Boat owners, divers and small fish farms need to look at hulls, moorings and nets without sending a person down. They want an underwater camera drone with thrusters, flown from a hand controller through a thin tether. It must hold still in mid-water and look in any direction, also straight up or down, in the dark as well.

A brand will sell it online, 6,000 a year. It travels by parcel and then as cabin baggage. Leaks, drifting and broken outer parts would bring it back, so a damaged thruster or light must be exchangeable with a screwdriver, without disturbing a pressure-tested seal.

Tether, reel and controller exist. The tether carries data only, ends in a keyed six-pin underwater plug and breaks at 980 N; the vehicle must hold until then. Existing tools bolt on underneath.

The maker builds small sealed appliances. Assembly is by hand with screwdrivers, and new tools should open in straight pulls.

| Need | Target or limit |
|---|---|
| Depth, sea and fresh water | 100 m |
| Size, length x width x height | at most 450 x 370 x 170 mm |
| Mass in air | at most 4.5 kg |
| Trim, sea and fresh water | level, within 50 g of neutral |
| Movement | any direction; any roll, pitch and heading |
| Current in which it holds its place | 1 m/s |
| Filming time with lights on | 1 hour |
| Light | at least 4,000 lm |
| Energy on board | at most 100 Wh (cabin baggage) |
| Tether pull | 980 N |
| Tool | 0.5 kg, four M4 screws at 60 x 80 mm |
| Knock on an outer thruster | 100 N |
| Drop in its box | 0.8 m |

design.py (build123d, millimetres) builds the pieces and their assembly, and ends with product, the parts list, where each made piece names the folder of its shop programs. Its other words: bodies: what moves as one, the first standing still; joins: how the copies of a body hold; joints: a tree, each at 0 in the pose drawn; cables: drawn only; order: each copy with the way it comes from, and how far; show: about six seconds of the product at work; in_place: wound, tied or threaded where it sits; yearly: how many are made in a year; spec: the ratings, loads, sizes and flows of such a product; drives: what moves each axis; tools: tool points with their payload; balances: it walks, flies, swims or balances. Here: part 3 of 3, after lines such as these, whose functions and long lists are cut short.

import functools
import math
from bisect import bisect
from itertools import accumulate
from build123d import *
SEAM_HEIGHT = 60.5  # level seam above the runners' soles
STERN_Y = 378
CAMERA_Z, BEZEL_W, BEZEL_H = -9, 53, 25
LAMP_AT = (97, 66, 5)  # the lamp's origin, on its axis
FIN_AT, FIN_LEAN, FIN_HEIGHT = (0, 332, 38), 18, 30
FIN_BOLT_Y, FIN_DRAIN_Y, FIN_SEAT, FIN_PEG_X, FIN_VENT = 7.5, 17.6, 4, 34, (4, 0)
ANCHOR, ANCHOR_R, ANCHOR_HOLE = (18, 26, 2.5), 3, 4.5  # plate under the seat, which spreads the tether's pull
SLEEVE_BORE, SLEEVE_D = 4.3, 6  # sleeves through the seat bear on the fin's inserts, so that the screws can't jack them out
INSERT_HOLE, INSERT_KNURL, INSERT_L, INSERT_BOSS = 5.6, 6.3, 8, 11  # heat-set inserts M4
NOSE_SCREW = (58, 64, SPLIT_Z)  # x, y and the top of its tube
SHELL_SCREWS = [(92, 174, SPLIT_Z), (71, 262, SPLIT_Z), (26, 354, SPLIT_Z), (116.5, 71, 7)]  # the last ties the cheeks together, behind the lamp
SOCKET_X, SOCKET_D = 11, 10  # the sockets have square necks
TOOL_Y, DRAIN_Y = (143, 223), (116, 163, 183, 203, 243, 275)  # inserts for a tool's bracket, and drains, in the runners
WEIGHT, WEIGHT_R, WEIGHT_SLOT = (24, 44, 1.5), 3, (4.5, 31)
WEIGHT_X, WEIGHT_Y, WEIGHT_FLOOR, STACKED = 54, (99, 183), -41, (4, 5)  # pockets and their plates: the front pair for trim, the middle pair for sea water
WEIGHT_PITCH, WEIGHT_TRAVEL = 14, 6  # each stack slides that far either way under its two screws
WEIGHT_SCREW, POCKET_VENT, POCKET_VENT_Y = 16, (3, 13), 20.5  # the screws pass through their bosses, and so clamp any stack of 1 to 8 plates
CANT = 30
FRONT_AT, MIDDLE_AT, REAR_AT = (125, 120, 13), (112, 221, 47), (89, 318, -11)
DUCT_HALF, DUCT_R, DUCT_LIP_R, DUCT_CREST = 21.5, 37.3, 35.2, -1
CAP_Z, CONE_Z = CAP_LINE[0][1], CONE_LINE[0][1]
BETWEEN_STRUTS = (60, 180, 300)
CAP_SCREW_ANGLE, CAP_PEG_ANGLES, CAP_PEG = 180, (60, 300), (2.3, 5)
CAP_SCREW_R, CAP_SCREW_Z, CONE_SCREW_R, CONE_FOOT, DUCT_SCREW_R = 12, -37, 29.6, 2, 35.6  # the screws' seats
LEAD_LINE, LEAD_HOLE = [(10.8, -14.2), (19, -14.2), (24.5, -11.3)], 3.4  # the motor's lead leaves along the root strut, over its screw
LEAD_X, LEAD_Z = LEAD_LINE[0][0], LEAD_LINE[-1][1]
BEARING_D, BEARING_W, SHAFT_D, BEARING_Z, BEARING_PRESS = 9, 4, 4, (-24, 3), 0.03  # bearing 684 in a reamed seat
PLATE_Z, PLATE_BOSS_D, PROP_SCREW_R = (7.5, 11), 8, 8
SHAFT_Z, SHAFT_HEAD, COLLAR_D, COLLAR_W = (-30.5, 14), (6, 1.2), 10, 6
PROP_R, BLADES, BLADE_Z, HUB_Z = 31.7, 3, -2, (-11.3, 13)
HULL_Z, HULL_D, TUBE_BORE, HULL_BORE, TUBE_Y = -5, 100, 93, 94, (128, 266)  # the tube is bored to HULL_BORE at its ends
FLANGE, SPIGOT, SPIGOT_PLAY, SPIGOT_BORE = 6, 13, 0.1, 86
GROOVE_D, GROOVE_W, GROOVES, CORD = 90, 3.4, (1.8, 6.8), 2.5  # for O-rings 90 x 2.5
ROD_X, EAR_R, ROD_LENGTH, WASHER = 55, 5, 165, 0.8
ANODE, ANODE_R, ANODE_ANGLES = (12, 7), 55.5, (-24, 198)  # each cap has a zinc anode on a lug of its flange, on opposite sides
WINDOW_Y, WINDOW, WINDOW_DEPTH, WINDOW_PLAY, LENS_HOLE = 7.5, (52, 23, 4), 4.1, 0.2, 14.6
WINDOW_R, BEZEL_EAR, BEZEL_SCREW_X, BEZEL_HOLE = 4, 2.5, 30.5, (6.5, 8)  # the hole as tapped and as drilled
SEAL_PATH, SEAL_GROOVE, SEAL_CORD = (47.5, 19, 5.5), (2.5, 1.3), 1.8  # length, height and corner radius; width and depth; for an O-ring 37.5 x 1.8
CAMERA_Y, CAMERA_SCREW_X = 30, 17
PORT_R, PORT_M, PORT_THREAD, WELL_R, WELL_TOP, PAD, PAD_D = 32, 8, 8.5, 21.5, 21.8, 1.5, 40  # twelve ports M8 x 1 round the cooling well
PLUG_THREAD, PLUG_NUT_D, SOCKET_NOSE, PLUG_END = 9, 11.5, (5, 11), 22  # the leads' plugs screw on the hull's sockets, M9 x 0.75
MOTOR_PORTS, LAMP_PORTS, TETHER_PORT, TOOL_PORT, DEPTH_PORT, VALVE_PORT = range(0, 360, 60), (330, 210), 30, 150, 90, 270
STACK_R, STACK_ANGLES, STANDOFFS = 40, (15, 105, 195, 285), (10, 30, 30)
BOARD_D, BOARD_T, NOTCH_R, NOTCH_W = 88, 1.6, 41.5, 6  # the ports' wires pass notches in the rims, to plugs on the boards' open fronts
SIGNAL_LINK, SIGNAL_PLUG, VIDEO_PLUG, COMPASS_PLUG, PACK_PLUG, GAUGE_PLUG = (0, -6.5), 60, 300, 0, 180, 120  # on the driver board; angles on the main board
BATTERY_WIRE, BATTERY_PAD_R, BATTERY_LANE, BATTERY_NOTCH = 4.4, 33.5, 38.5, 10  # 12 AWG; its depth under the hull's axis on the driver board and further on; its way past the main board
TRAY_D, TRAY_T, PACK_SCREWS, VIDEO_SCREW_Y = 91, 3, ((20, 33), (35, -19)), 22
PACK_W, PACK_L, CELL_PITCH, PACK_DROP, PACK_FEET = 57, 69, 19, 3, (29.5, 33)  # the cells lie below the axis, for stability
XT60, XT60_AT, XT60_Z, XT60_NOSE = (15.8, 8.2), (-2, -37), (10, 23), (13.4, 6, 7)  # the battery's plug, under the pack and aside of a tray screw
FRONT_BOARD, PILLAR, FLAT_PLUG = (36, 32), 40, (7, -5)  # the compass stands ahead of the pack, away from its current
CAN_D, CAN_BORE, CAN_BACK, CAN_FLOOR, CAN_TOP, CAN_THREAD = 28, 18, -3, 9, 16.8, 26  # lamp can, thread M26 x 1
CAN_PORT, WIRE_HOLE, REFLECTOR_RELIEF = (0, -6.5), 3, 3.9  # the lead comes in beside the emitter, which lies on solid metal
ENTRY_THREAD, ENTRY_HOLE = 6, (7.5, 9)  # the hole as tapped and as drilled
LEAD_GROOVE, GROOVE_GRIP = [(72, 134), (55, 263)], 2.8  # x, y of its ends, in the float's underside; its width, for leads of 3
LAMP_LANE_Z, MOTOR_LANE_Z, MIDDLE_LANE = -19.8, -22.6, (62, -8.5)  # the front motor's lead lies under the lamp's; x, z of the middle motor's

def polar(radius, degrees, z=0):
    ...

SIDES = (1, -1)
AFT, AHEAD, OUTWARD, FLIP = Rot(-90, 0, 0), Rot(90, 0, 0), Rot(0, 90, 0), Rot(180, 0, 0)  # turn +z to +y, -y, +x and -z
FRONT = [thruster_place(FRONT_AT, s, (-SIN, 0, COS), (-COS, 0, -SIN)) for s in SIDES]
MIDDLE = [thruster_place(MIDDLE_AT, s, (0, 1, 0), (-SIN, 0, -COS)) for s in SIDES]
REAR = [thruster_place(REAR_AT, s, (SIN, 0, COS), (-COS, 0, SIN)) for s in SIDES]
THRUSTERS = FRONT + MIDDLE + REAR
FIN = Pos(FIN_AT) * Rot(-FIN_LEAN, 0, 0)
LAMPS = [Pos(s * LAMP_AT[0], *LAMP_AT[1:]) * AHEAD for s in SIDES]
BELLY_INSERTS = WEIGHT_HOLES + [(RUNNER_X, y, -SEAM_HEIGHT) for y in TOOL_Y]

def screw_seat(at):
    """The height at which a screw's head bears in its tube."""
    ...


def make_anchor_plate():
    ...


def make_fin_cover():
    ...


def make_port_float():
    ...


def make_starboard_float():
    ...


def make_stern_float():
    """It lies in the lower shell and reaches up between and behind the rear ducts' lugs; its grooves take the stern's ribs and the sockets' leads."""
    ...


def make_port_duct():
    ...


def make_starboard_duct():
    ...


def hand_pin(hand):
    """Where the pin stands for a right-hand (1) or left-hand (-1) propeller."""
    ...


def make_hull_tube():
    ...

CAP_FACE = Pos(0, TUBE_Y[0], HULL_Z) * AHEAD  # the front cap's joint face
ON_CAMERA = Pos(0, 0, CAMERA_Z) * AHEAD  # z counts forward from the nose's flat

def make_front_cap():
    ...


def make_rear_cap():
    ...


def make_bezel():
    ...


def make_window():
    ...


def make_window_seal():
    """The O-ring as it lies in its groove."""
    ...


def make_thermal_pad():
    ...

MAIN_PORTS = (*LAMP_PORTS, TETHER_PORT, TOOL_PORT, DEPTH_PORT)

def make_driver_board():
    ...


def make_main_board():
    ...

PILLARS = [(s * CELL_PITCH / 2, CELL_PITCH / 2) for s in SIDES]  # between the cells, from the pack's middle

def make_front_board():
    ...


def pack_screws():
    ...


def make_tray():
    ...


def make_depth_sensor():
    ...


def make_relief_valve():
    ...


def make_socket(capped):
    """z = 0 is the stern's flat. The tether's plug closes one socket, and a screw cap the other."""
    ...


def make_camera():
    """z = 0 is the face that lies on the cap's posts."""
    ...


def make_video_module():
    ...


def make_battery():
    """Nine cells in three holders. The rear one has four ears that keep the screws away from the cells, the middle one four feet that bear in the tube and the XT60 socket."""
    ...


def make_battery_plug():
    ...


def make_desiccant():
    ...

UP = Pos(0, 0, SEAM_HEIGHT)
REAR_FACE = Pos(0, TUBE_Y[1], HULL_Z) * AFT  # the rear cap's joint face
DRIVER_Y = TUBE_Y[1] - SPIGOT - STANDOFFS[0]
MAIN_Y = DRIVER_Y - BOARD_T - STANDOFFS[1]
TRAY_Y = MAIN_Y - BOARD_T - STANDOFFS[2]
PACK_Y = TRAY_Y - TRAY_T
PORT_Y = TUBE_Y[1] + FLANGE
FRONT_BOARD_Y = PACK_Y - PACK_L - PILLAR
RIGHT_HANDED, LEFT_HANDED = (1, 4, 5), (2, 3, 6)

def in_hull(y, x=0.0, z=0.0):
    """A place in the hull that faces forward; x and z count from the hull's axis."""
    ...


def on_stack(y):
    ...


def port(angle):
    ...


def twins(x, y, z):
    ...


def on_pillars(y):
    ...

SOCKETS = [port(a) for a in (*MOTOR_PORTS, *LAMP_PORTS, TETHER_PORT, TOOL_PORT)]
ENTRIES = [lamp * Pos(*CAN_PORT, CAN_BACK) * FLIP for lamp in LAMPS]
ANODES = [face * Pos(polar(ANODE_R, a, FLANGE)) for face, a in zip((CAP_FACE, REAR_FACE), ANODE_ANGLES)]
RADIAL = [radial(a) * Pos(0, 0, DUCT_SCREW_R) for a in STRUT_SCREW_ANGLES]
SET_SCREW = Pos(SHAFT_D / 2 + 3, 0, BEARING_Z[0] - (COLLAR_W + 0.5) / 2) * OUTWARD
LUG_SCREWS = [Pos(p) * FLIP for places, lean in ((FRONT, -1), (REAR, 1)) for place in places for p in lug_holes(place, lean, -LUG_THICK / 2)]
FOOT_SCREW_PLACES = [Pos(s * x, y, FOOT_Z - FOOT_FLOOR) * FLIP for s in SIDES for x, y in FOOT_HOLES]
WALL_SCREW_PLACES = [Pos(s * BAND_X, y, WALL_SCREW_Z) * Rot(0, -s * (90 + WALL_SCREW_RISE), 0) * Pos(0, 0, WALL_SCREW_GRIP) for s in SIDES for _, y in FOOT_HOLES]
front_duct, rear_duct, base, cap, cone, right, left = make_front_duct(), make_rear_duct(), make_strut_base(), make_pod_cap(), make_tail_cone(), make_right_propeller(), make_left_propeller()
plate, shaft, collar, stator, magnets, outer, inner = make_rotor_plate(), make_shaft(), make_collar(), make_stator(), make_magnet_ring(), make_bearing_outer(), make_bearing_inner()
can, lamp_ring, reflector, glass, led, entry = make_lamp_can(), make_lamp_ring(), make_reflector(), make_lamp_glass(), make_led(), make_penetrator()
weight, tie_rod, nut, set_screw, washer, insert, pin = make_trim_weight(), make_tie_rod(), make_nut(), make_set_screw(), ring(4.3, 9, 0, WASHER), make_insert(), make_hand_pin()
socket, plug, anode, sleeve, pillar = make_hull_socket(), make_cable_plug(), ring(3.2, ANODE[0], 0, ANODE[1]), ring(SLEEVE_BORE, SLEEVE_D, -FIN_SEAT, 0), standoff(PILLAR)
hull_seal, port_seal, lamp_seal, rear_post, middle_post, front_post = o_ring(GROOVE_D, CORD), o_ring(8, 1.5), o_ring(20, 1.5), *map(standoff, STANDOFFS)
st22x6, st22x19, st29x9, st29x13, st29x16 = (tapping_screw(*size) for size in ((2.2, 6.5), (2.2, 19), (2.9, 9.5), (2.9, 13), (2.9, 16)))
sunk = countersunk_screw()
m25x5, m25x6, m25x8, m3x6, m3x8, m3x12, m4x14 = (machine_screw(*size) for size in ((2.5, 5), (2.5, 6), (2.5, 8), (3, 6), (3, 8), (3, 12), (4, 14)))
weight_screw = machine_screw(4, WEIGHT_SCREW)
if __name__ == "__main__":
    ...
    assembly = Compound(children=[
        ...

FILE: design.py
        UP * FIN * Pos(0, 0, FIN_HEIGHT) * make_fin_cover(),  # Fin cover-1
        *[UP * FIN * Pos(0, s * FIN_BOLT_Y, 0) * insert for s in SIDES],  # Fin insert
        *[UP * FIN * Pos(0, s * FIN_BOLT_Y, 0) * sleeve for s in SIDES],  # Fin sleeve
        UP * FIN * Pos(0, 0, -FIN_SEAT - ANCHOR[2]) * make_anchor_plate(),  # Anchor plate-1
        *[UP * FIN * Pos(0, s * FIN_BOLT_Y, -FIN_SEAT - ANCHOR[2]) * FLIP * m4x14 for s in SIDES],  # Fin screw
        *[UP * t * front_duct for t in FRONT],  # Front duct
        UP * MIDDLE[0] * make_port_duct(),  # Port duct-1
        UP * MIDDLE[1] * make_starboard_duct(),  # Starboard duct-1
        *[UP * t * rear_duct for t in REAR],  # Rear duct
        *[UP * t * base for t in THRUSTERS],  # Strut base
        *[UP * t * Pos(0, 0, z) * outer for t in THRUSTERS for z in BEARING_Z],  # Bearing outer ring
        *[UP * t * Pos(0, 0, z) * inner for t in THRUSTERS for z in BEARING_Z],  # Bearing inner ring
        *[UP * t * stator for t in THRUSTERS],  # Stator
        *[UP * t * magnets for t in THRUSTERS],  # Magnet ring
        *[UP * t * plate for t in THRUSTERS],  # Rotor plate
        *[UP * t * shaft for t in THRUSTERS],  # Shaft
        *[UP * t * Pos(0, 0, BEARING_Z[0] - COLLAR_W) * collar for t in THRUSTERS],  # Collar
        *[UP * t * SET_SCREW * set_screw for t in THRUSTERS],  # Set screw
        *[UP * t * Pos(hand_pin(1 if k in RIGHT_HANDED else -1)) * pin for k, t in enumerate(THRUSTERS, 1)],  # Hand pin
        *[UP * THRUSTERS[k - 1] * right for k in RIGHT_HANDED],  # Right propeller
        *[UP * THRUSTERS[k - 1] * left for k in LEFT_HANDED],  # Left propeller
        *[UP * t * Pos(s * PROP_SCREW_R, 0, HUB_Z[1]) * m25x5 for t in THRUSTERS for s in SIDES],  # Propeller screw
        *[UP * t * cap for t in THRUSTERS],  # Pod cap
        *[UP * t * Pos(polar(CAP_SCREW_R, CAP_SCREW_ANGLE, CAP_SCREW_Z)) * FLIP * st22x19 for t in THRUSTERS],  # Cap screw
        *[UP * t * at * sunk for t in THRUSTERS for at in RADIAL],  # Strut screw
        *[UP * t * cone for t in THRUSTERS],  # Tail cone
        *[UP * t * Pos(polar(CONE_SCREW_R, a, CONE_Z + CONE_FOOT)) * st22x6 for t in THRUSTERS for a in BETWEEN_STRUTS],  # Cone screw
        *[UP * at * st29x13 for at in LUG_SCREWS + FOOT_SCREW_PLACES + WALL_SCREW_PLACES],  # Root screw
        UP * Pos(0, TUBE_Y[0], HULL_Z) * AFT * make_hull_tube(),  # Hull tube-1
        UP * make_front_cap(),  # Front cap-1
        UP * REAR_FACE * make_rear_cap(),  # Rear cap-1
        *[UP * face * Pos(0, 0, -z - GROOVE_W / 2) * hull_seal for face in (CAP_FACE, REAR_FACE) for z in GROOVES],  # Hull O-ring
        *[UP * at * AFT * tie_rod for at in twins(ROD_X, (sum(TUBE_Y) + ROD_LENGTH) / 2, HULL_Z)],  # Tie rod
        *[UP * face * Pos(s * ROD_X, 0, FLANGE) * washer for face in (CAP_FACE, REAR_FACE) for s in SIDES],  # Rod washer
        *[UP * face * Pos(s * ROD_X, 0, FLANGE + WASHER) * nut for face in (CAP_FACE, REAR_FACE) for s in SIDES],  # Rod nut
        *[UP * at * anode for at in ANODES],  # Anode
        *[UP * at * Pos(0, 0, ANODE[1]) * m3x12 for at in ANODES],  # Anode screw
        UP * ON_CAMERA * Pos(0, 0, -WINDOW_Y - (WINDOW[2] + WINDOW_DEPTH + SEAL_GROOVE[1]) / 2) * make_window_seal(),  # Window O-ring-1
        UP * ON_CAMERA * Pos(0, 0, -WINDOW_Y - WINDOW[2]) * make_window(),  # Window-1
        UP * ON_CAMERA * Pos(0, 0, -WINDOW_Y) * make_bezel(),  # Bezel-1
        *[UP * ON_CAMERA * Pos(s * BEZEL_SCREW_X, 0, BEZEL_EAR - WINDOW_Y) * m25x8 for s in SIDES],  # Bezel screw
        UP * ON_CAMERA * Pos(0, 0, -CAMERA_Y) * make_camera(),  # Camera-1
        *[UP * ON_CAMERA * Pos(s * CAMERA_SCREW_X, 0, -CAMERA_Y - 1.6) * FLIP * st29x9 for s in SIDES],  # Camera screw
        *[UP * at * socket for at in SOCKETS],  # Hull socket
        *[UP * at * plug for at in SOCKETS],  # Cable plug
        *[UP * at * entry for at in ENTRIES],  # Cable entry
        UP * port(DEPTH_PORT) * make_depth_sensor(),  # Depth sensor-1
        UP * port(VALVE_PORT) * make_relief_valve(),  # Relief valve-1
        *[UP * at * Pos(0, 0, 0.575) * port_seal for at in (*SOCKETS, port(DEPTH_PORT), port(VALVE_PORT), *ENTRIES)],  # Port O-ring
        UP * in_hull(DRIVER_Y + PAD) * make_thermal_pad(),  # Thermal pad-1
        *[UP * at * rear_post for at in on_stack(TUBE_Y[1] - SPIGOT)],  # Rear standoff
        UP * in_hull(DRIVER_Y) * make_driver_board(),  # Driver board-1
        *[UP * at * middle_post for at in on_stack(DRIVER_Y - BOARD_T)],  # Middle standoff
        UP * in_hull(MAIN_Y) * make_main_board(),  # Main board-1
        *[UP * at * front_post for at in on_stack(MAIN_Y - BOARD_T)],  # Front standoff
        UP * in_hull(TRAY_Y) * make_tray(),  # Tray-1
        *[UP * at * m3x8 for at in on_stack(PACK_Y)],  # Tray screw
        UP * in_hull(PACK_Y) * make_battery(),  # Battery-1
        *[UP * in_hull(TRAY_Y, *at) * FLIP * m3x8 for at in pack_screws()],  # Battery screw
        UP * in_hull(PACK_Y) * make_battery_plug(),  # Battery plug-1
        *[UP * at * pillar for at in on_pillars(PACK_Y - PACK_L)],  # Compass pillar
        UP * in_hull(FRONT_BOARD_Y, 0, -PACK_DROP) * make_front_board(),  # Front board-1
        *[UP * at * m3x6 for at in on_pillars(FRONT_BOARD_Y - BOARD_T)],  # Compass screw
        UP * in_hull(PACK_Y - PACK_L, 0, -PACK_DROP - 13) * make_desiccant(),  # Desiccant-1
        UP * in_hull(TRAY_Y) * FLIP * make_video_module(),  # Video module-1
        *[UP * in_hull(TRAY_Y + 3.1, 0, s * VIDEO_SCREW_Y) * FLIP * m25x6 for s in SIDES],  # Module screw
        *[UP * at * can for at in LAMPS],  # Lamp can
        *[UP * at * led for at in LAMPS],  # LED module
        *[UP * at * reflector for at in LAMPS],  # Reflector
        *[UP * at * Pos(0, 0, CAN_TOP - 0.575) * lamp_seal for at in LAMPS],  # Lamp O-ring
        *[UP * at * glass for at in LAMPS],  # Lamp glass
        *[UP * at * lamp_ring for at in LAMPS],  # Lamp ring
        UP * Pos(SOCKET_X, STERN_Y, 0) * AFT * make_socket(False),  # Tether socket-1
        UP * Pos(-SOCKET_X, STERN_Y, 0) * AFT * make_socket(True),  # Tool socket-1
        UP * make_port_float(),  # Port float-1
        UP * make_starboard_float(),  # Starboard float-1
        UP * make_stern_float(),  # Stern float-1
        *[UP * at * insert for hole in BELLY_INSERTS for at in twins(*hole)],  # Belly insert
        *[UP * at * weight for k in range(max(STACKED)) for y, plates in zip(WEIGHT_Y, STACKED) if k < plates for at in twins(WEIGHT_X, y, WEIGHT_FLOOR - (k + 1) * WEIGHT[2])],  # Trim weight
        *[UP * at * FLIP * weight_screw for y, plates in zip(WEIGHT_Y, STACKED) for s in SIDES for at in twins(WEIGHT_X, y + s * WEIGHT_PITCH / 2, WEIGHT_FLOOR - plates * WEIGHT[2])],  # Weight screw
        *[UP * at * FLIP * st29x13 for screw in SHELL_SCREWS for at in twins(*screw[:2], screw_seat(screw))],  # Shell screw
        *[UP * at * FLIP * st29x16 for at in twins(*NOSE_SCREW[:2], screw_seat(NOSE_SCREW))],  # Nose screw
    ])


# ---------------------------------------------------------------- product
def copies(name, first, count=1):
    return [f"{name}-{first + k}" for k in range(count)]


def way(place, direction=(0, 0, 1)):
    return [round(v, 6) for v in (place * Pos(direction)).position - place.position]


def spot(place, at=(0, 0, 0)):
    return [round(v, 4) for v in (UP * place * Pos(at)).position]


def put(names, direction=None, travel=30):
    names = [names] if isinstance(names, str) else list(names)
    return {"put": names, "from": list(direction), "travel": travel} if direction else {"put": names}


def thread(male, d, pitch, z0, z1, at=(0, 0)):
    return {"male": male, "d": d, "pitch": pitch, "from": [*at, z0], "to": [*at, z1]}


def made(name, material, finish, **more):
    return {name: {"folder": name.lower().replace(" ", "_"), "material": material, "finish": finish, **more}}


def stainless(size):
    return {"bought": size, "material": "stainless steel 316", "finish": "stainless steel"}


def seal(size):
    return {"bought": f"ORING {size}", "material": "rubber NBR", "finish": "black rubber"}


def spacer(length, grams, material="aluminium", finish="aluminium"):
    return {"bought": f"{material} board pillar M3 x {length} with a stud of 6", "material": material, "finish": finish, "grams": grams,
            "threads": [thread(True, 3, 0.5, -0.75, -6), thread(False, 3, 0.5, length, length - 6)]}


def fitting(name, grams, inside=PORT_THREAD, *threads):
    """All that screws into the hull or a lamp is of aluminium like them, so that no seal lies in a galvanic cell."""
    return {"bought": f"{name}, in hard-anodised aluminium", "material": "aluminium 6061-T6", "finish": "black anodised aluminium", "grams": grams,
            "threads": [thread(True, PORT_M, 1, 0, -inside), *threads]}


NAMES = ["front port", "front starboard", "middle port", "middle starboard", "rear port", "rear starboard"]
DUCTS = ["Front duct-1", "Front duct-2", "Port duct-1", "Starboard duct-1", "Rear duct-1", "Rear duct-2"]
PROPELLERS = {k: f"{hand} propeller-{n + 1}" for hand, numbers in (("Right", RIGHT_HANDED), ("Left", LEFT_HANDED)) for n, k in enumerate(numbers)}
WHITE, DARK = "#e6e8ea plastic", "#1d2024 plastic"
MOTOR = "flooded brushless thruster motor 2212, 600 KV, 0.13 ohm a phase, 12 V 12 A, sensorless, potted stator and coated magnet ring"
X, Y, Z = (1, 0, 0), (0, 1, 0), (0, 0, 1)
FORE, DOWN = (0, -1, 0), (0, 0, -1)
LAYERS = [2 * sum(k < plates for plates in STACKED) for k in range(max(STACKED))]  # plates in each layer of the ballast
INSERT = {**stainless(f"heat-set insert M4 x {INSERT_L}, knurl {INSERT_KNURL}, for a hole of {INSERT_HOLE}"), "grams": 1, "threads": [thread(False, 4, 0.7, 0, INSERT_L)]}
BEARING = {"bought": "full ceramic ball bearing 684, 4 x 9 x 4, open, for running in sea water: zirconia rings and balls, PEEK cage", "material": "ceramic", "finish": "white plastic"}


def thruster_steps(k):
    t = THRUSTERS[k - 1]
    cone_end, cap_end = way(t), way(t, DOWN)
    return [{"group": f"rotor {k}", "steps": [put(f"Rotor plate-{k}"), put(f"Hand pin-{k}", cone_end, 10), put(f"Shaft-{k}", cone_end, 50), put(f"Magnet ring-{k}", cap_end, 45)]},
            {"group": f"thruster {k}", "steps": [
                put(f"Strut base-{k}"),
                put([f"Bearing outer ring-{2 * k - 1}", f"Bearing inner ring-{2 * k - 1}"], cap_end, 15),
                put([f"Bearing outer ring-{2 * k}", f"Bearing inner ring-{2 * k}"], cone_end, 15),
                put(f"Stator-{k}", cone_end), put(f"@rotor {k}", cone_end, 45), put(f"Collar-{k}", cap_end, 15), put(f"Set screw-{k}", way(t, X), 10),
                put(PROPELLERS[k], cone_end), put(copies("Propeller screw", 2 * k - 1, 2), cone_end, 12),
                put(f"Pod cap-{k}", cap_end, 20), put(f"Cap screw-{k}", cap_end, 35),
                put(DUCTS[k - 1], cone_end, 50), *[put(f"Strut screw-{3 * k - 2 + n}", way(t * at), 35) for n, at in enumerate(RADIAL)],
                put(f"Tail cone-{k}", cone_end, 20), put(copies("Cone screw", 3 * k - 2, 3), cone_end, 15)]}]


def lamp_steps(k):
    return {"group": f"lamp {k}", "steps": [put(f"Lamp can-{k}"), put(f"Port O-ring-{12 + k}", Y, 10), put(f"Cable entry-{k}", Y, 15), put(f"LED module-{k}", FORE, 20),
                                            put(f"Reflector-{k}", FORE, 20), put(f"Lamp O-ring-{k}", FORE, 10), put(f"Lamp glass-{k}", FORE, 10), put(f"Lamp ring-{k}", FORE, 20)]}


def lead(d, finish, corners, side=1):
    """A cable of straight runs between corners, which bends of a little over three diameters' radius round off."""
    corners = [Vector(side * c[0], c[1], c[2] + SEAM_HEIGHT) for c in map(tuple, corners)]
    ways = [(b - a).normalized() for a, b in zip(corners, corners[1:])]
    through = [(corners[0], ways[0])]
    for corner, a, b in zip(corners[1:], ways, ways[1:]):
        back = 3.1 * d * math.tan(math.acos(max(-1, min(1, a.dot(b)))) / 2)
        through += [(corner - a * back, a), (corner + b * back, b)]
    through.append((corners[-1], ways[-1]))
    through = [p for k, p in enumerate(through) if k == 0 or (p[0] - through[k - 1][0]).length > 1]
    return {"d": d, "finish": finish, "through": [["frame", [round(v, 2) for v in at], [round(v, 4) for v in to]] for at, to in through]}


def at_port(angle, y, radius=PORT_R):
    x, z, _ = polar(radius, angle)
    return (x, y, HULL_Z + z)


def from_motor(place, radius):
    return [(place * Pos(r, 0, z)).position for r, z in (*LEAD_LINE, (radius, LEAD_Z))]


def to_socket(angle):
    return [at_port(angle, TURN_Y), at_port(angle, PORT_Y + SOCKET_NOSE[1])]


def over_rim(angle, board, plug):
    """Through a board's notch, and over into a plug of that height on its front."""
    top = board - plug - (NOTCH_R - PORT_R) / 2
    return [at_port(angle, top, NOTCH_R), at_port(angle, top), at_port(angle, board)]


def pigtail(angle, board, plug):
    return lead(1.5, "grey plastic", [at_port(angle, PORT_Y - PORT_THREAD), at_port(angle, PORT_Y - 13), at_port(angle, DRIVER_Y + 6, NOTCH_R), *over_rim(angle, board, plug)])


def in_stack(*corners):
    """Corners whose heights count from the hull's axis."""
    return [(x, y, HULL_Z + z) for x, y, z in corners]


def in_groove(z, *ys):
    (x0, y0), (x1, y1) = LEAD_GROOVE
    return [(x0 + (x1 - x0) * (y - y0) / (y1 - y0), y, z) for y in ys]


def lane(at, *ys):
    return [(at[0], y, at[1]) for y in ys]


TURN_Y = PORT_Y + PLUG_END + 9.5  # where the leads turn into their plugs
MAIN_TOP, DRIVER_TOP, VIDEO_Y, FLAT_Y = MAIN_Y - BOARD_T, DRIVER_Y - BOARD_T, TRAY_Y + 4.5, FRONT_BOARD_Y - BOARD_T - 1
VH, XH, GH = 16.5, 9.8, 7.3  # heights of the mated JST plugs
LAMP_PORT_Z, FLAT_Z, PACK_SIDE = LAMP_AT[2] + CAN_PORT[1], FLAT_PLUG[1] - PACK_DROP, -PACK_W / 2
WET_LEADS = [
    (3, [*from_motor(FRONT[0], 57), (73.3, 123.5, MOTOR_LANE_Z - 3), *in_groove(MOTOR_LANE_Z, 134, 263), (53.5, 274, -26), (36, 282, -42), (3, 287, -46.5), (3, TURN_Y, -46.5), *to_socket(300)]),
    (3, [*from_motor(MIDDLE[0], 64), (76, 238, MIDDLE_LANE[1]), *lane(MIDDLE_LANE, 250, 272), (59.5, 282, 7), (47, 291, 12), (43, TURN_Y, 14), *to_socket(60)]),
    (3, [*from_motor(REAR[0], 41), (PORT_R, REAR_AT[1], -3), at_port(0, TURN_Y - 4), at_port(0, PORT_Y + SOCKET_NOSE[1])]),
    (2.5, [*lane((LAMP_AT[0], LAMP_PORT_Z), LAMP_AT[1] - CAN_FLOOR - 1.6, 84.5), *in_groove(LAMP_LANE_Z, 92, 274), (42, 288, -14), (42, TURN_Y, -14), *to_socket(LAMP_PORTS[0])]),
    (3, [*lane((SOCKET_X, 0), STERN_Y - 17, TURN_Y), *to_socket(TETHER_PORT)])]
DRY_LEADS = [
    *[pigtail(a, DRIVER_TOP, VH) for a in MOTOR_PORTS], *[pigtail(a, MAIN_TOP, plug) for a, plug in zip(MAIN_PORTS, (XH, XH, GH, XH, GH))],
    lead(1.5, "grey plastic", [*in_stack(*lane(SIGNAL_LINK, DRIVER_TOP, MAIN_Y + 5.2)), at_port(SIGNAL_PLUG, MAIN_Y + 5.2, NOTCH_R), *over_rim(SIGNAL_PLUG, MAIN_TOP, GH)]),
    *[lead(BATTERY_WIRE, finish, in_stack(*lane((2 * x, -BATTERY_PAD_R), DRIVER_TOP, DRIVER_TOP - 8), *lane((x, -BATTERY_LANE), MAIN_Y + 6, TRAY_Y + 8),
                                          (x, TRAY_Y - 2, XT60_AT[1]), (XT60_AT[0] + x, PACK_Y - XT60_Z[0], XT60_AT[1])))
      for x, finish in ((BATTERY_WIRE / 2 + 0.05, "red plastic"), (-BATTERY_WIRE / 2 - 0.05, "black plastic"))],
    lead(1.8, "red plastic", [*in_stack((PACK_SIDE, PACK_Y - 45, -2), *lane((-36, -2), PACK_Y - 45, TRAY_Y + 2)), at_port(PACK_PLUG, MAIN_TOP - VH - 2), at_port(PACK_PLUG, MAIN_TOP)]),
    lead(1.5, "yellow plastic", [*in_stack((PACK_SIDE, PACK_Y - 52, -2), (-40, PACK_Y - 52, 2), (-40, TRAY_Y + 6, 2)), at_port(GAUGE_PLUG, TRAY_Y + 9), at_port(GAUGE_PLUG, MAIN_TOP)]),
    lead(1.5, "grey plastic", [*in_stack((14, VIDEO_Y, -18), (14, VIDEO_Y, -25), (25, VIDEO_Y + 6, -27)), at_port(VIDEO_PLUG, MAIN_TOP - GH - 4), at_port(VIDEO_PLUG, MAIN_TOP)]),
    lead(1.5, "grey plastic", [*in_stack(*lane((0, -PACK_DROP), FRONT_BOARD_Y, FRONT_BOARD_Y + 18), *lane((37.5, 2), FRONT_BOARD_Y + 26, TRAY_Y + 10)), at_port(COMPASS_PLUG, MAIN_TOP - GH - 3), at_port(COMPASS_PLUG, MAIN_TOP)]),
    # the camera's flat lead lies in folds, long enough to be plugged in with the cap held off
    lead(1, "white plastic", [(0, CAMERA_Y + 6, CAMERA_Z), (0, FLAT_Y - 25.6, CAMERA_Z),
                              *[(24 * (-1) ** k, FLAT_Y - 6.4 * (4 - k - step), CAMERA_Z - k - step) for k in range(4) for step in (0, 1)], *in_stack((-FLAT_PLUG[0], FLAT_Y, FLAT_Z))]),
    lead(1, "white plastic", in_stack((FLAT_PLUG[0], FLAT_Y, FLAT_Z), (33.5, FLAT_Y, FLAT_Z), *lane((33.5, 0), PACK_Y - PACK_L, VIDEO_Y), (18, VIDEO_Y, 0)))]

product = {
    "name": "Underwater camera drone with six thrusters",
    "yearly": 6000,
    # As drawn it is trimmed for sea water: with its cables and floats it weighs 3.96 kg and displaces 3.885 l (3.98 kg), so it hovers and rises slowly without power.
    # The centre of buoyancy lies 3.1 mm straight above the centre of gravity, so it floats level. For fresh water the middle stacks of ballast come off: 3.84 kg, 3.87 l, 2 mm.
    # Sliding the stacks moves the centre of gravity by 0.3 mm either way, 5 degrees of pitch; a plate (11 g) can come off, be added or go to another stack.
    "balances": True,
    "pieces": {
        **{k: v for name in ("Upper shell", "Lower shell", "Nose", "Front duct", "Port duct", "Starboard duct", "Rear duct") for k, v in made(name, "PC-ABS", WHITE).items()},
        **{k: v for name in ("Fin", "Fin cover") for k, v in made(name, "PBT-GF30", WHITE).items()},
        **{k: v for name in ("Strut base", "Right propeller", "Left propeller", "Pod cap", "Tail cone") for k, v in made(name, "PBT-GF30", DARK).items()},
        # The floats are rigid closed-cell polyurethane, packed in their moulds to FOAM_DENSITY: 260 g in all
        **{k: v for name in ("Port float", "Starboard float", "Stern float") for k, v in made(name, "foam", "#d9c98f plastic").items()},
        **made("Rotor plate", "aluminium 6061-T6", "black anodised aluminium"),
        **made("Shaft", "stainless steel 316", "stainless steel"),
        **made("Collar", "stainless steel 316", "stainless steel"),
        **made("Hull tube", "aluminium 6061-T6", "black anodised aluminium"),
        **made("Front cap", "aluminium A380", "black paint"),  # both caps are also vacuum-impregnated against porosity before their conversion coat and paint
        **made("Rear cap", "aluminium A380", "black paint"),
        **made("Bezel", "aluminium A380", "#202326 paint"),
        **made("Thermal pad", "silicone", "#7f9fc4 rubber"),  # cut from self-adhesive ceramic-filled gap sheet of 6 W/m K: 0.16 K/W as fitted
        **made("Tray", "aluminium 5052-H32", "aluminium"),
        **made("Driver board", "FR4", "green"),
        **made("Main board", "FR4", "green"),
        **made("Front board", "FR4", "green"),
        **made("Lamp can", "aluminium 6061-T6", "black anodised aluminium", threads=[thread(True, CAN_THREAD, 1, 10.6, CAN_TOP - 1.15)]),
        **made("Lamp ring", "aluminium 6061-T6", "black anodised aluminium", threads=[thread(False, CAN_THREAD, 1, 10, CAN_TOP - 2)]),
        **made("Reflector", "aluminium 6061-T6", "polished aluminium"),
        **made("Trim weight", "stainless steel 316", "stainless steel"),
        **made("Anchor plate", "stainless steel 316", "stainless steel"),
        "Stator": {"bought": MOTOR, "material": "copper", "finish": "#5a3a22 plastic", "grams": 26},
        "Magnet ring": {"bought": MOTOR, "material": "steel", "finish": "blackened steel", "grams": 21},
        "Bearing outer ring": {**BEARING, "grams": 0.6}, "Bearing inner ring": {**BEARING, "grams": 0.25},
        "Window": {"bought": "toughened glass window 52 x 23 x 4", "material": "glass", "finish": "clear", "grams": 12},
        "Lamp glass": {"bought": "toughened glass disc 23.8 x 3", "material": "glass", "finish": "clear", "grams": 3.3},
        "LED module": {"bought": "LED module 9 to 13 V 18 W, 2500 lm, 5500 K, on a metal-core board with current regulator and thermal foldback from 50 C to dark at 55 C", "material": "aluminium", "finish": "#f4e9a8 plastic", "grams": 2},
        "Camera": {"bought": "camera module 4K 60 fps with 166 degree lens, four-lane MIPI output, 5 V 1.5 W", "finish": "black plastic", "grams": 28},
        "Video module": {"bought": "video encoder module with four-lane MIPI input, card slot and tether modem, 5 V 4 W, on its heat spreader", "finish": "aluminium", "grams": 32},
        "Battery": {"bought": "lithium-ion battery pack 3S3P of 15 A cells 18650, 10.8 V 9 Ah 97 Wh, with protection board (60 A), current gauge, thermistor, wake and charge inputs, "
                              "XT60 socket behind a 40 A fuse and auxiliary lead behind a 10 A fuse", "finish": "#2f62b0 plastic", "grams": 490,
                    "threads": [thread(False, 3, 0.5, 0, 6, at) for at in pack_screws()] + [thread(False, 3, 0.5, PACK_L, PACK_L - 7, (x, y - PACK_DROP)) for x, y in PILLARS]},
        "Battery plug": {"bought": "plug XT60, 30 A lasting and 60 A peak, with sheath", "material": "PA6", "finish": "yellow plastic", "grams": 4},
        "Desiccant": {"bought": "self-adhesive silica gel sachet 5 g", "finish": "white plastic", "grams": 6},
        "Hull socket": fitting("keyed and coded underwater bulkhead socket M8 x 1, 6 gilded pins of 5 A, 30 bar, with wires", 2.8, PORT_THREAD, thread(True, PLUG_THREAD, 0.75, SOCKET_NOSE[1], SOCKET_NOSE[0] + 1)),
        "Cable plug": {"bought": "keyed and coded underwater plug, 6 contacts of 5 A, 30 bar, with coupling nut, potted on its lead", "finish": "black plastic", "grams": 2.2,
                       "threads": [thread(False, PLUG_THREAD, 0.75, SOCKET_NOSE[0] + 1.5, SOCKET_NOSE[1])]},
        "Cable entry": fitting("potted cable penetrator M8 x 1 for cable to 3 mm, 30 bar", 1.8, ENTRY_THREAD),
        "Depth sensor": fitting("depth and temperature sensor 30 bar, gel-filled, 3.3 V, M8 x 1", 3, 10),
        "Relief valve": fitting("pressure relief valve M8 x 1 with vacuum test port, opens outward at 0.5 bar, tight to 30 bar", 3.5),
        "Anode": {"bought": f"zinc button anode {ANODE[0]} x {ANODE[1]} for M3", "material": "zinc", "finish": "zinc", "grams": 5.3},
        "Tether socket": {**stainless("keyed underwater socket, 6 gilded pins, 30 bar, with moulded lead"), "grams": 16},
        "Tool socket": {**stainless("keyed underwater socket, 6 gilded pins, 30 bar, with moulded lead and sealing cap"), "grams": 19},
        "Hull O-ring": seal("90x2.5"), "Port O-ring": seal("8x1.5"), "Lamp O-ring": seal("20x1.5"), "Window O-ring": {**seal(""), "bought": "O-ring 37.5 x 1.8, NBR 70", "grams": 0.4},
        "Rear standoff": spacer(STANDOFFS[0], 0.7), "Middle standoff": spacer(STANDOFFS[1], 2.1), "Front standoff": spacer(STANDOFFS[2], 2.1),
        "Compass pillar": spacer(PILLAR, 1.2, "PA6", "white plastic"),
        "Fin insert": INSERT, "Belly insert": INSERT, "Fin screw": stainless("ISO7045 M4x14"),
        "Fin sleeve": {**stainless(f"spacer sleeve {SLEEVE_BORE} x {SLEEVE_D} x {FIN_SEAT}"), "grams": 0.45}, "Hand pin": stainless("ISO2338 2x6"),
        "Tie rod": stainless(f"ROD M4x{ROD_LENGTH}"), "Rod nut": stainless("ISO10511 M4"), "Set screw": stainless("ISO4026 M2.5x3"),
        "Rod washer": {"bought": "ISO7089 M4", "material": "PA6", "finish": "white plastic"},  # keeps the stainless nuts off the aluminium
        "Propeller screw": stainless("ISO7045 M2.5x5"), "Module screw": stainless("ISO7045 M2.5x6"), "Bezel screw": stainless("ISO7045 M2.5x8"),
        "Tray screw": stainless("ISO7045 M3x8"), "Battery screw": stainless("ISO7045 M3x8"), "Weight screw": stainless(f"ISO7045 M4x{WEIGHT_SCREW}"),
        "Compass screw": stainless("ISO7045 M3x6"), "Anode screw": stainless("ISO7045 M3x12"),
        "Strut screw": {**stainless("countersunk tapping screw ISO 7050 ST2.2 x 9.5, cross recess"), "grams": 0.25, "threads": [thread(True, 2.2, -0.8, -1.1, -9.5)]},
        "Cap screw": stainless("TAPPING 2.2x19"), "Cone screw": stainless("TAPPING 2.2x6.5"),
        "Camera screw": stainless("TAPPING 2.9x9.5"), "Root screw": stainless("TAPPING 2.9x13"), "Shell screw": stainless("TAPPING 2.9x13"), "Nose screw": stainless("TAPPING 2.9x16")},
    "bodies": {"frame": ["Upper shell-1"],
               **{f"{name} rotor": [f"Rotor plate-{k}", f"Shaft-{k}", f"Magnet ring-{k}", f"Collar-{k}", f"Set screw-{k}", f"Hand pin-{k}", PROPELLERS[k], *copies("Propeller screw", 2 * k - 1, 2),
                                    *copies("Bearing inner ring", 2 * k - 1, 2)] for k, name in enumerate(NAMES, 1)}},
    # The inserts are melted in, not pressed; the LED modules lie on thermally conductive adhesive; every screw in metal has thread locker
    # Shaft, hand pin and propeller screws go into the rotor plate's anodised holes wet with sealing compound, which keeps the sea out of the joints
    "joins": [["Fin cover-1", "Fin-1", "weld"], ["Desiccant-1", "Battery-1", "glue"], ["Thermal pad-1", "Rear cap-1", "glue"], ["Battery plug-1", "Battery-1", "press"],
              *[[name, "Fin-1", "press"] for name in copies("Fin insert", 1, 2)], *[[name, "Lower shell-1", "press"] for name in copies("Belly insert", 1, 12)],
              *[[f"{name}-{k}", f"{on}-{k}", "glue"] for k in (1, 2) for name, on in (("LED module", "Lamp can"), ("Reflector", "LED module"))],
              *[join for k in range(1, 7) for join in ([f"Stator-{k}", f"Strut base-{k}", "glue"], [f"Magnet ring-{k}", f"Rotor plate-{k}", "glue"], [f"Shaft-{k}", f"Rotor plate-{k}", "press"],
                                                       [f"Hand pin-{k}", f"Rotor plate-{k}", "press"],
                                                       *[[name, f"Strut base-{k}", "press"] for name in copies("Bearing outer ring", 2 * k - 1, 2)])]],
    "joints": [{"name": name, "type": "hinge", "on": "frame", "moves": f"{name} rotor", "at": spot(t), "axis": way(t)} for name, t in zip(NAMES, THRUSTERS)],
    # 600 KV gives 0.0138 N m for each ampere of the sine's peak; a phase has 0.155 ohm with its lead and bridge. Back-EMF and that drop together need:
    # rated, 7.3 A at 3,000 rpm for 12 N of thrust, 7.0 V; 19 N at rest, 11.5 A at 3,775 rpm, 9.4 V; 0.15 N m at 4,000 rpm, 10.9 A, 9.6 V, which the pack holds under load.
    "drives": [{"joint": name, "by": [f"Stator-{k}", f"Magnet ring-{k}"], "rated": 0.1, "peak": 0.15, "speed": 24000, "brake": False} for k, name in enumerate(NAMES, 1)],
    # An optional gripper's bracket lies on the runners' flat soles, on four inserts M4 at 60 x 80, and the water carries it; no payload is lifted in air
    "tools": [{"on": "Lower shell-1", "at": [0, sum(TOOL_Y) / 2, 0], "payload_kg": 0.5}],

    # Rails: VBAT 10.8 V from the battery's XT60 (40 A fuse, 12 AWG) to the driver board: 25 A with six motors at their rating; 8.7 A a motor at its peak.
    #   VBAT from its auxiliary lead (10 A fuse, JST VH) to the main board: 7 A at most, through a fuse each for the two lamps, the tool and the converter.
    #   5 V 2 A from that converter, on three contacts of 1 A each way, for video module and camera (1.1 A); 3.3 V 0.2 A from its regulator for controller and sensors. The driver board makes its own 3.3 V for its multiplexer.
    #   The controller reads the pack's current gauge and holds the motors' sum to 40 A, over 30 A for 5 s at a time: enough for the four canted ones at their peak,
    #   or for the middle pair at its peak and the others at their rating (34 A). The protection board trips only at 60 A.
    # Motors: each has a sensorless controller on its own channel of an I2C multiplexer, and a bridge of six transistors that its shunt limits to 12 A (8.5 A r.m.s.);
    #   a 10 A plug on the driver board's front, a hull socket with two pins of 5 A a phase, and a lead of 3 x 0.34 mm2 in the water. No brakes or encoders.
    #   Whenever the depth sensor reads less than 0.2 m more than at switch-on, also on coming up from a dive, or if its reading is lost, the controller holds each motor to 600 rpm and 2 A, for the sake of fingers.
    # Heat: the drivers' (6 W at their rating) goes through the pad to the rear cap's well, the stators' and lamps' straight to the water; in air all are for short checks only.
    # Lamps: a switch and a 2.5 A fuse each on the main board, 1.7 A, by a two-core lead. Depth sensor and, on the front board, compass: I2C to the main board.
    # Camera: a 22-way flat lead to the front board, and another from there to the video module; 4K at 60 frames is 1.5 Gbit/s on each of their four lanes.
    # Tether: its data pair passes the main board to the modem, and its wake loop switches the battery on.
    # Tool socket: VBAT through a self-resetting 3 A fuse and a switch that senses the current and is off without a tool; RS-485; and a pin of its own for the charger,
    #   which reaches the pack's charge input through a diode, also with the vehicle off.
    # Stop: the driver board holds DRVOFF high (motors off) from its own supply, and only the controller's RUN line pulls it low. The motor lock, a lost link,
    #   a dead main board or a loose plug so stop all six; pulling the tether's plug switches the battery off.
    "cables": [*[lead(d, "black rubber", corners, side) for d, corners in WET_LEADS for side in SIDES], *DRY_LEADS],
    # The hull's O-rings are stretched over the spigots, not opened. A thruster's lead is threaded through its duct before its plug is potted on, and the two are changed as one.
    # A socket's wires get their housing after they have passed the port. Each board's plugs go on from the front before the next standoffs; the pack's and the video module's
    # from the side before the tube; the camera's lead on the front board before the cap is pushed home
    "order": [
        *[step for k in range(1, 7) for step in thruster_steps(k)], lamp_steps(1), lamp_steps(2),
        {"group": "fin", "steps": [put("Fin-1"), put(copies("Fin insert", 1, 2), way(FIN, DOWN), 12), put("Fin cover-1", way(FIN), 15)]},
        {"group": "camera end", "steps": [put("Front cap-1"), put("Window O-ring-1", FORE, 15), put("Window-1", FORE, 15), put("Bezel-1", FORE, 15), put(copies("Bezel screw", 1, 2), FORE, 15),
                                          put("Camera-1", Y, 135), put(copies("Camera screw", 1, 2), Y, 125), {"put": copies("Hull O-ring", 1, 2), "in_place": "opened"}]},
        {"group": "pack", "steps": [put("Tray-1"), put("Battery-1", FORE), put(copies("Battery screw", 1, 4), Y, 12), put("Video module-1", Y), put(copies("Module screw", 1, 2), Y, 12), put("Desiccant-1", FORE),
                                    put(copies("Compass pillar", 1, 2), FORE), put("Front board-1", FORE), put(copies("Compass screw", 1, 2), FORE, 12)]},
        {"group": "hull", "steps": [
            put("Rear cap-1"), put(copies("Port O-ring", 1, 12), Y, 10), put([*copies("Hull socket", 1, 10), "Depth sensor-1", "Relief valve-1"], Y, 20),
            {"put": copies("Hull O-ring", 3, 2), "in_place": "opened"}, put("Thermal pad-1", FORE), put(copies("Rear standoff", 1, 4), FORE), put("Driver board-1", FORE),
            put(copies("Middle standoff", 1, 4), FORE, 40), put("Main board-1", FORE), put(copies("Front standoff", 1, 4), FORE, 40), put("@pack", FORE), put(copies("Tray screw", 1, 4), FORE, 125),
            {"put": ["Battery plug-1"], "path": [[0, XT60_NOSE[2] + 1, 0], [0, 0, -25]]},
            put("Hull tube-1", FORE, 210), put("@camera end", FORE, 85), put(copies("Tie rod", 1, 2), Y, 175),
            *[put(copies(name, first, 2), end, 12) for name in ("Rod washer", "Rod nut") for first, end in ((1, FORE), (3, Y))],
            *[put(f"{name}-{k}", end, 20) for name in ("Anode", "Anode screw") for k, end in ((1, FORE), (2, Y))],
            put("Port float-1", X, 60), put("Starboard float-1", (-1, 0, 0), 60)]},
        {"group": "belly", "steps": [put("Lower shell-1"), put(copies("Belly insert", 1, 12), DOWN), *[put(copies("Trim weight", 1 + sum(LAYERS[:k]), count), DOWN) for k, count in enumerate(LAYERS)], put(copies("Weight screw", 1, 8), DOWN)]},
        put("Upper shell-1"), put("@fin", way(FIN), 20), put(copies("Fin sleeve", 1, 2), way(FIN, DOWN), 60), put("Anchor plate-1", DOWN, 50), put(copies("Fin screw", 1, 2), way(FIN, DOWN), 60),
        put("@thruster 1", X, 90), put("@thruster 2", (-1, 0, 0), 90), put("@thruster 3", Z, 70), put("@thruster 4", Z, 70), put("@thruster 5", DOWN, 70), put("@thruster 6", DOWN, 70),
        put(copies("Root screw", 1, 12), DOWN, 70), *[put(copies("Root screw", 13 + k, 2), way(WALL_SCREW_PLACES[k]), 30) for k in (0, 2)],
        put("@hull", DOWN, 110), put("@lamp 1", DOWN, 40), put("@lamp 2", DOWN, 40), put(["Tether socket-1", "Tool socket-1"], DOWN, 20),
        put(copies("Cable plug", 1, 10), Y, 7), put("Stern float-1", DOWN, 60),
        put("@belly", DOWN, 80), put(copies("Shell screw", 1, 2 * len(SHELL_SCREWS)), DOWN, 80), put("Nose-1", FORE, 75), put(copies("Nose screw", 1, 2), DOWN, 80)],
    "show": [{"light": True, "seconds": 0.5},
             {"move": dict(zip(NAMES, (-1080, 1080, 0, 0, -1080, 1080))), "seconds": 1.5, "steady": True},
             {"move": dict(zip(NAMES, (-1440, 1440, 1440, -1440, -1440, 1440))), "seconds": 2, "steady": True},
             {"move": dict(zip(NAMES, (-360, 2520, 2880, 0, -360, 2520))), "seconds": 2, "steady": True}],
    "spec": {"size": [331, 383, 143], "grams": 4000, "volts": 10.8, "ip": 68,
             "loads": [{"on": "Fin-1", "newtons": 980, "way": [0, 1, 0], "at": spot(FIN, (0, -15, FIN_HEIGHT - 12))},  # the breaking load of the tether, which is tied round the stem
                       {"on": "Strut base-3", "newtons": 19, "way": way(MIDDLE[0], DOWN), "at": spot(MIDDLE[0])},  # full thrust, the same in all six
                       *[{"on": name, "newtons": 100, "way": [0, 0, 1], "at": spot(t, polar(DUCT_R, a, DUCT_CREST))}  # a knock on a duct's outer rim
                         for name, t, a in zip(DUCTS[::2], THRUSTERS[::2], (180, 270 - CANT, 180))]]},
}
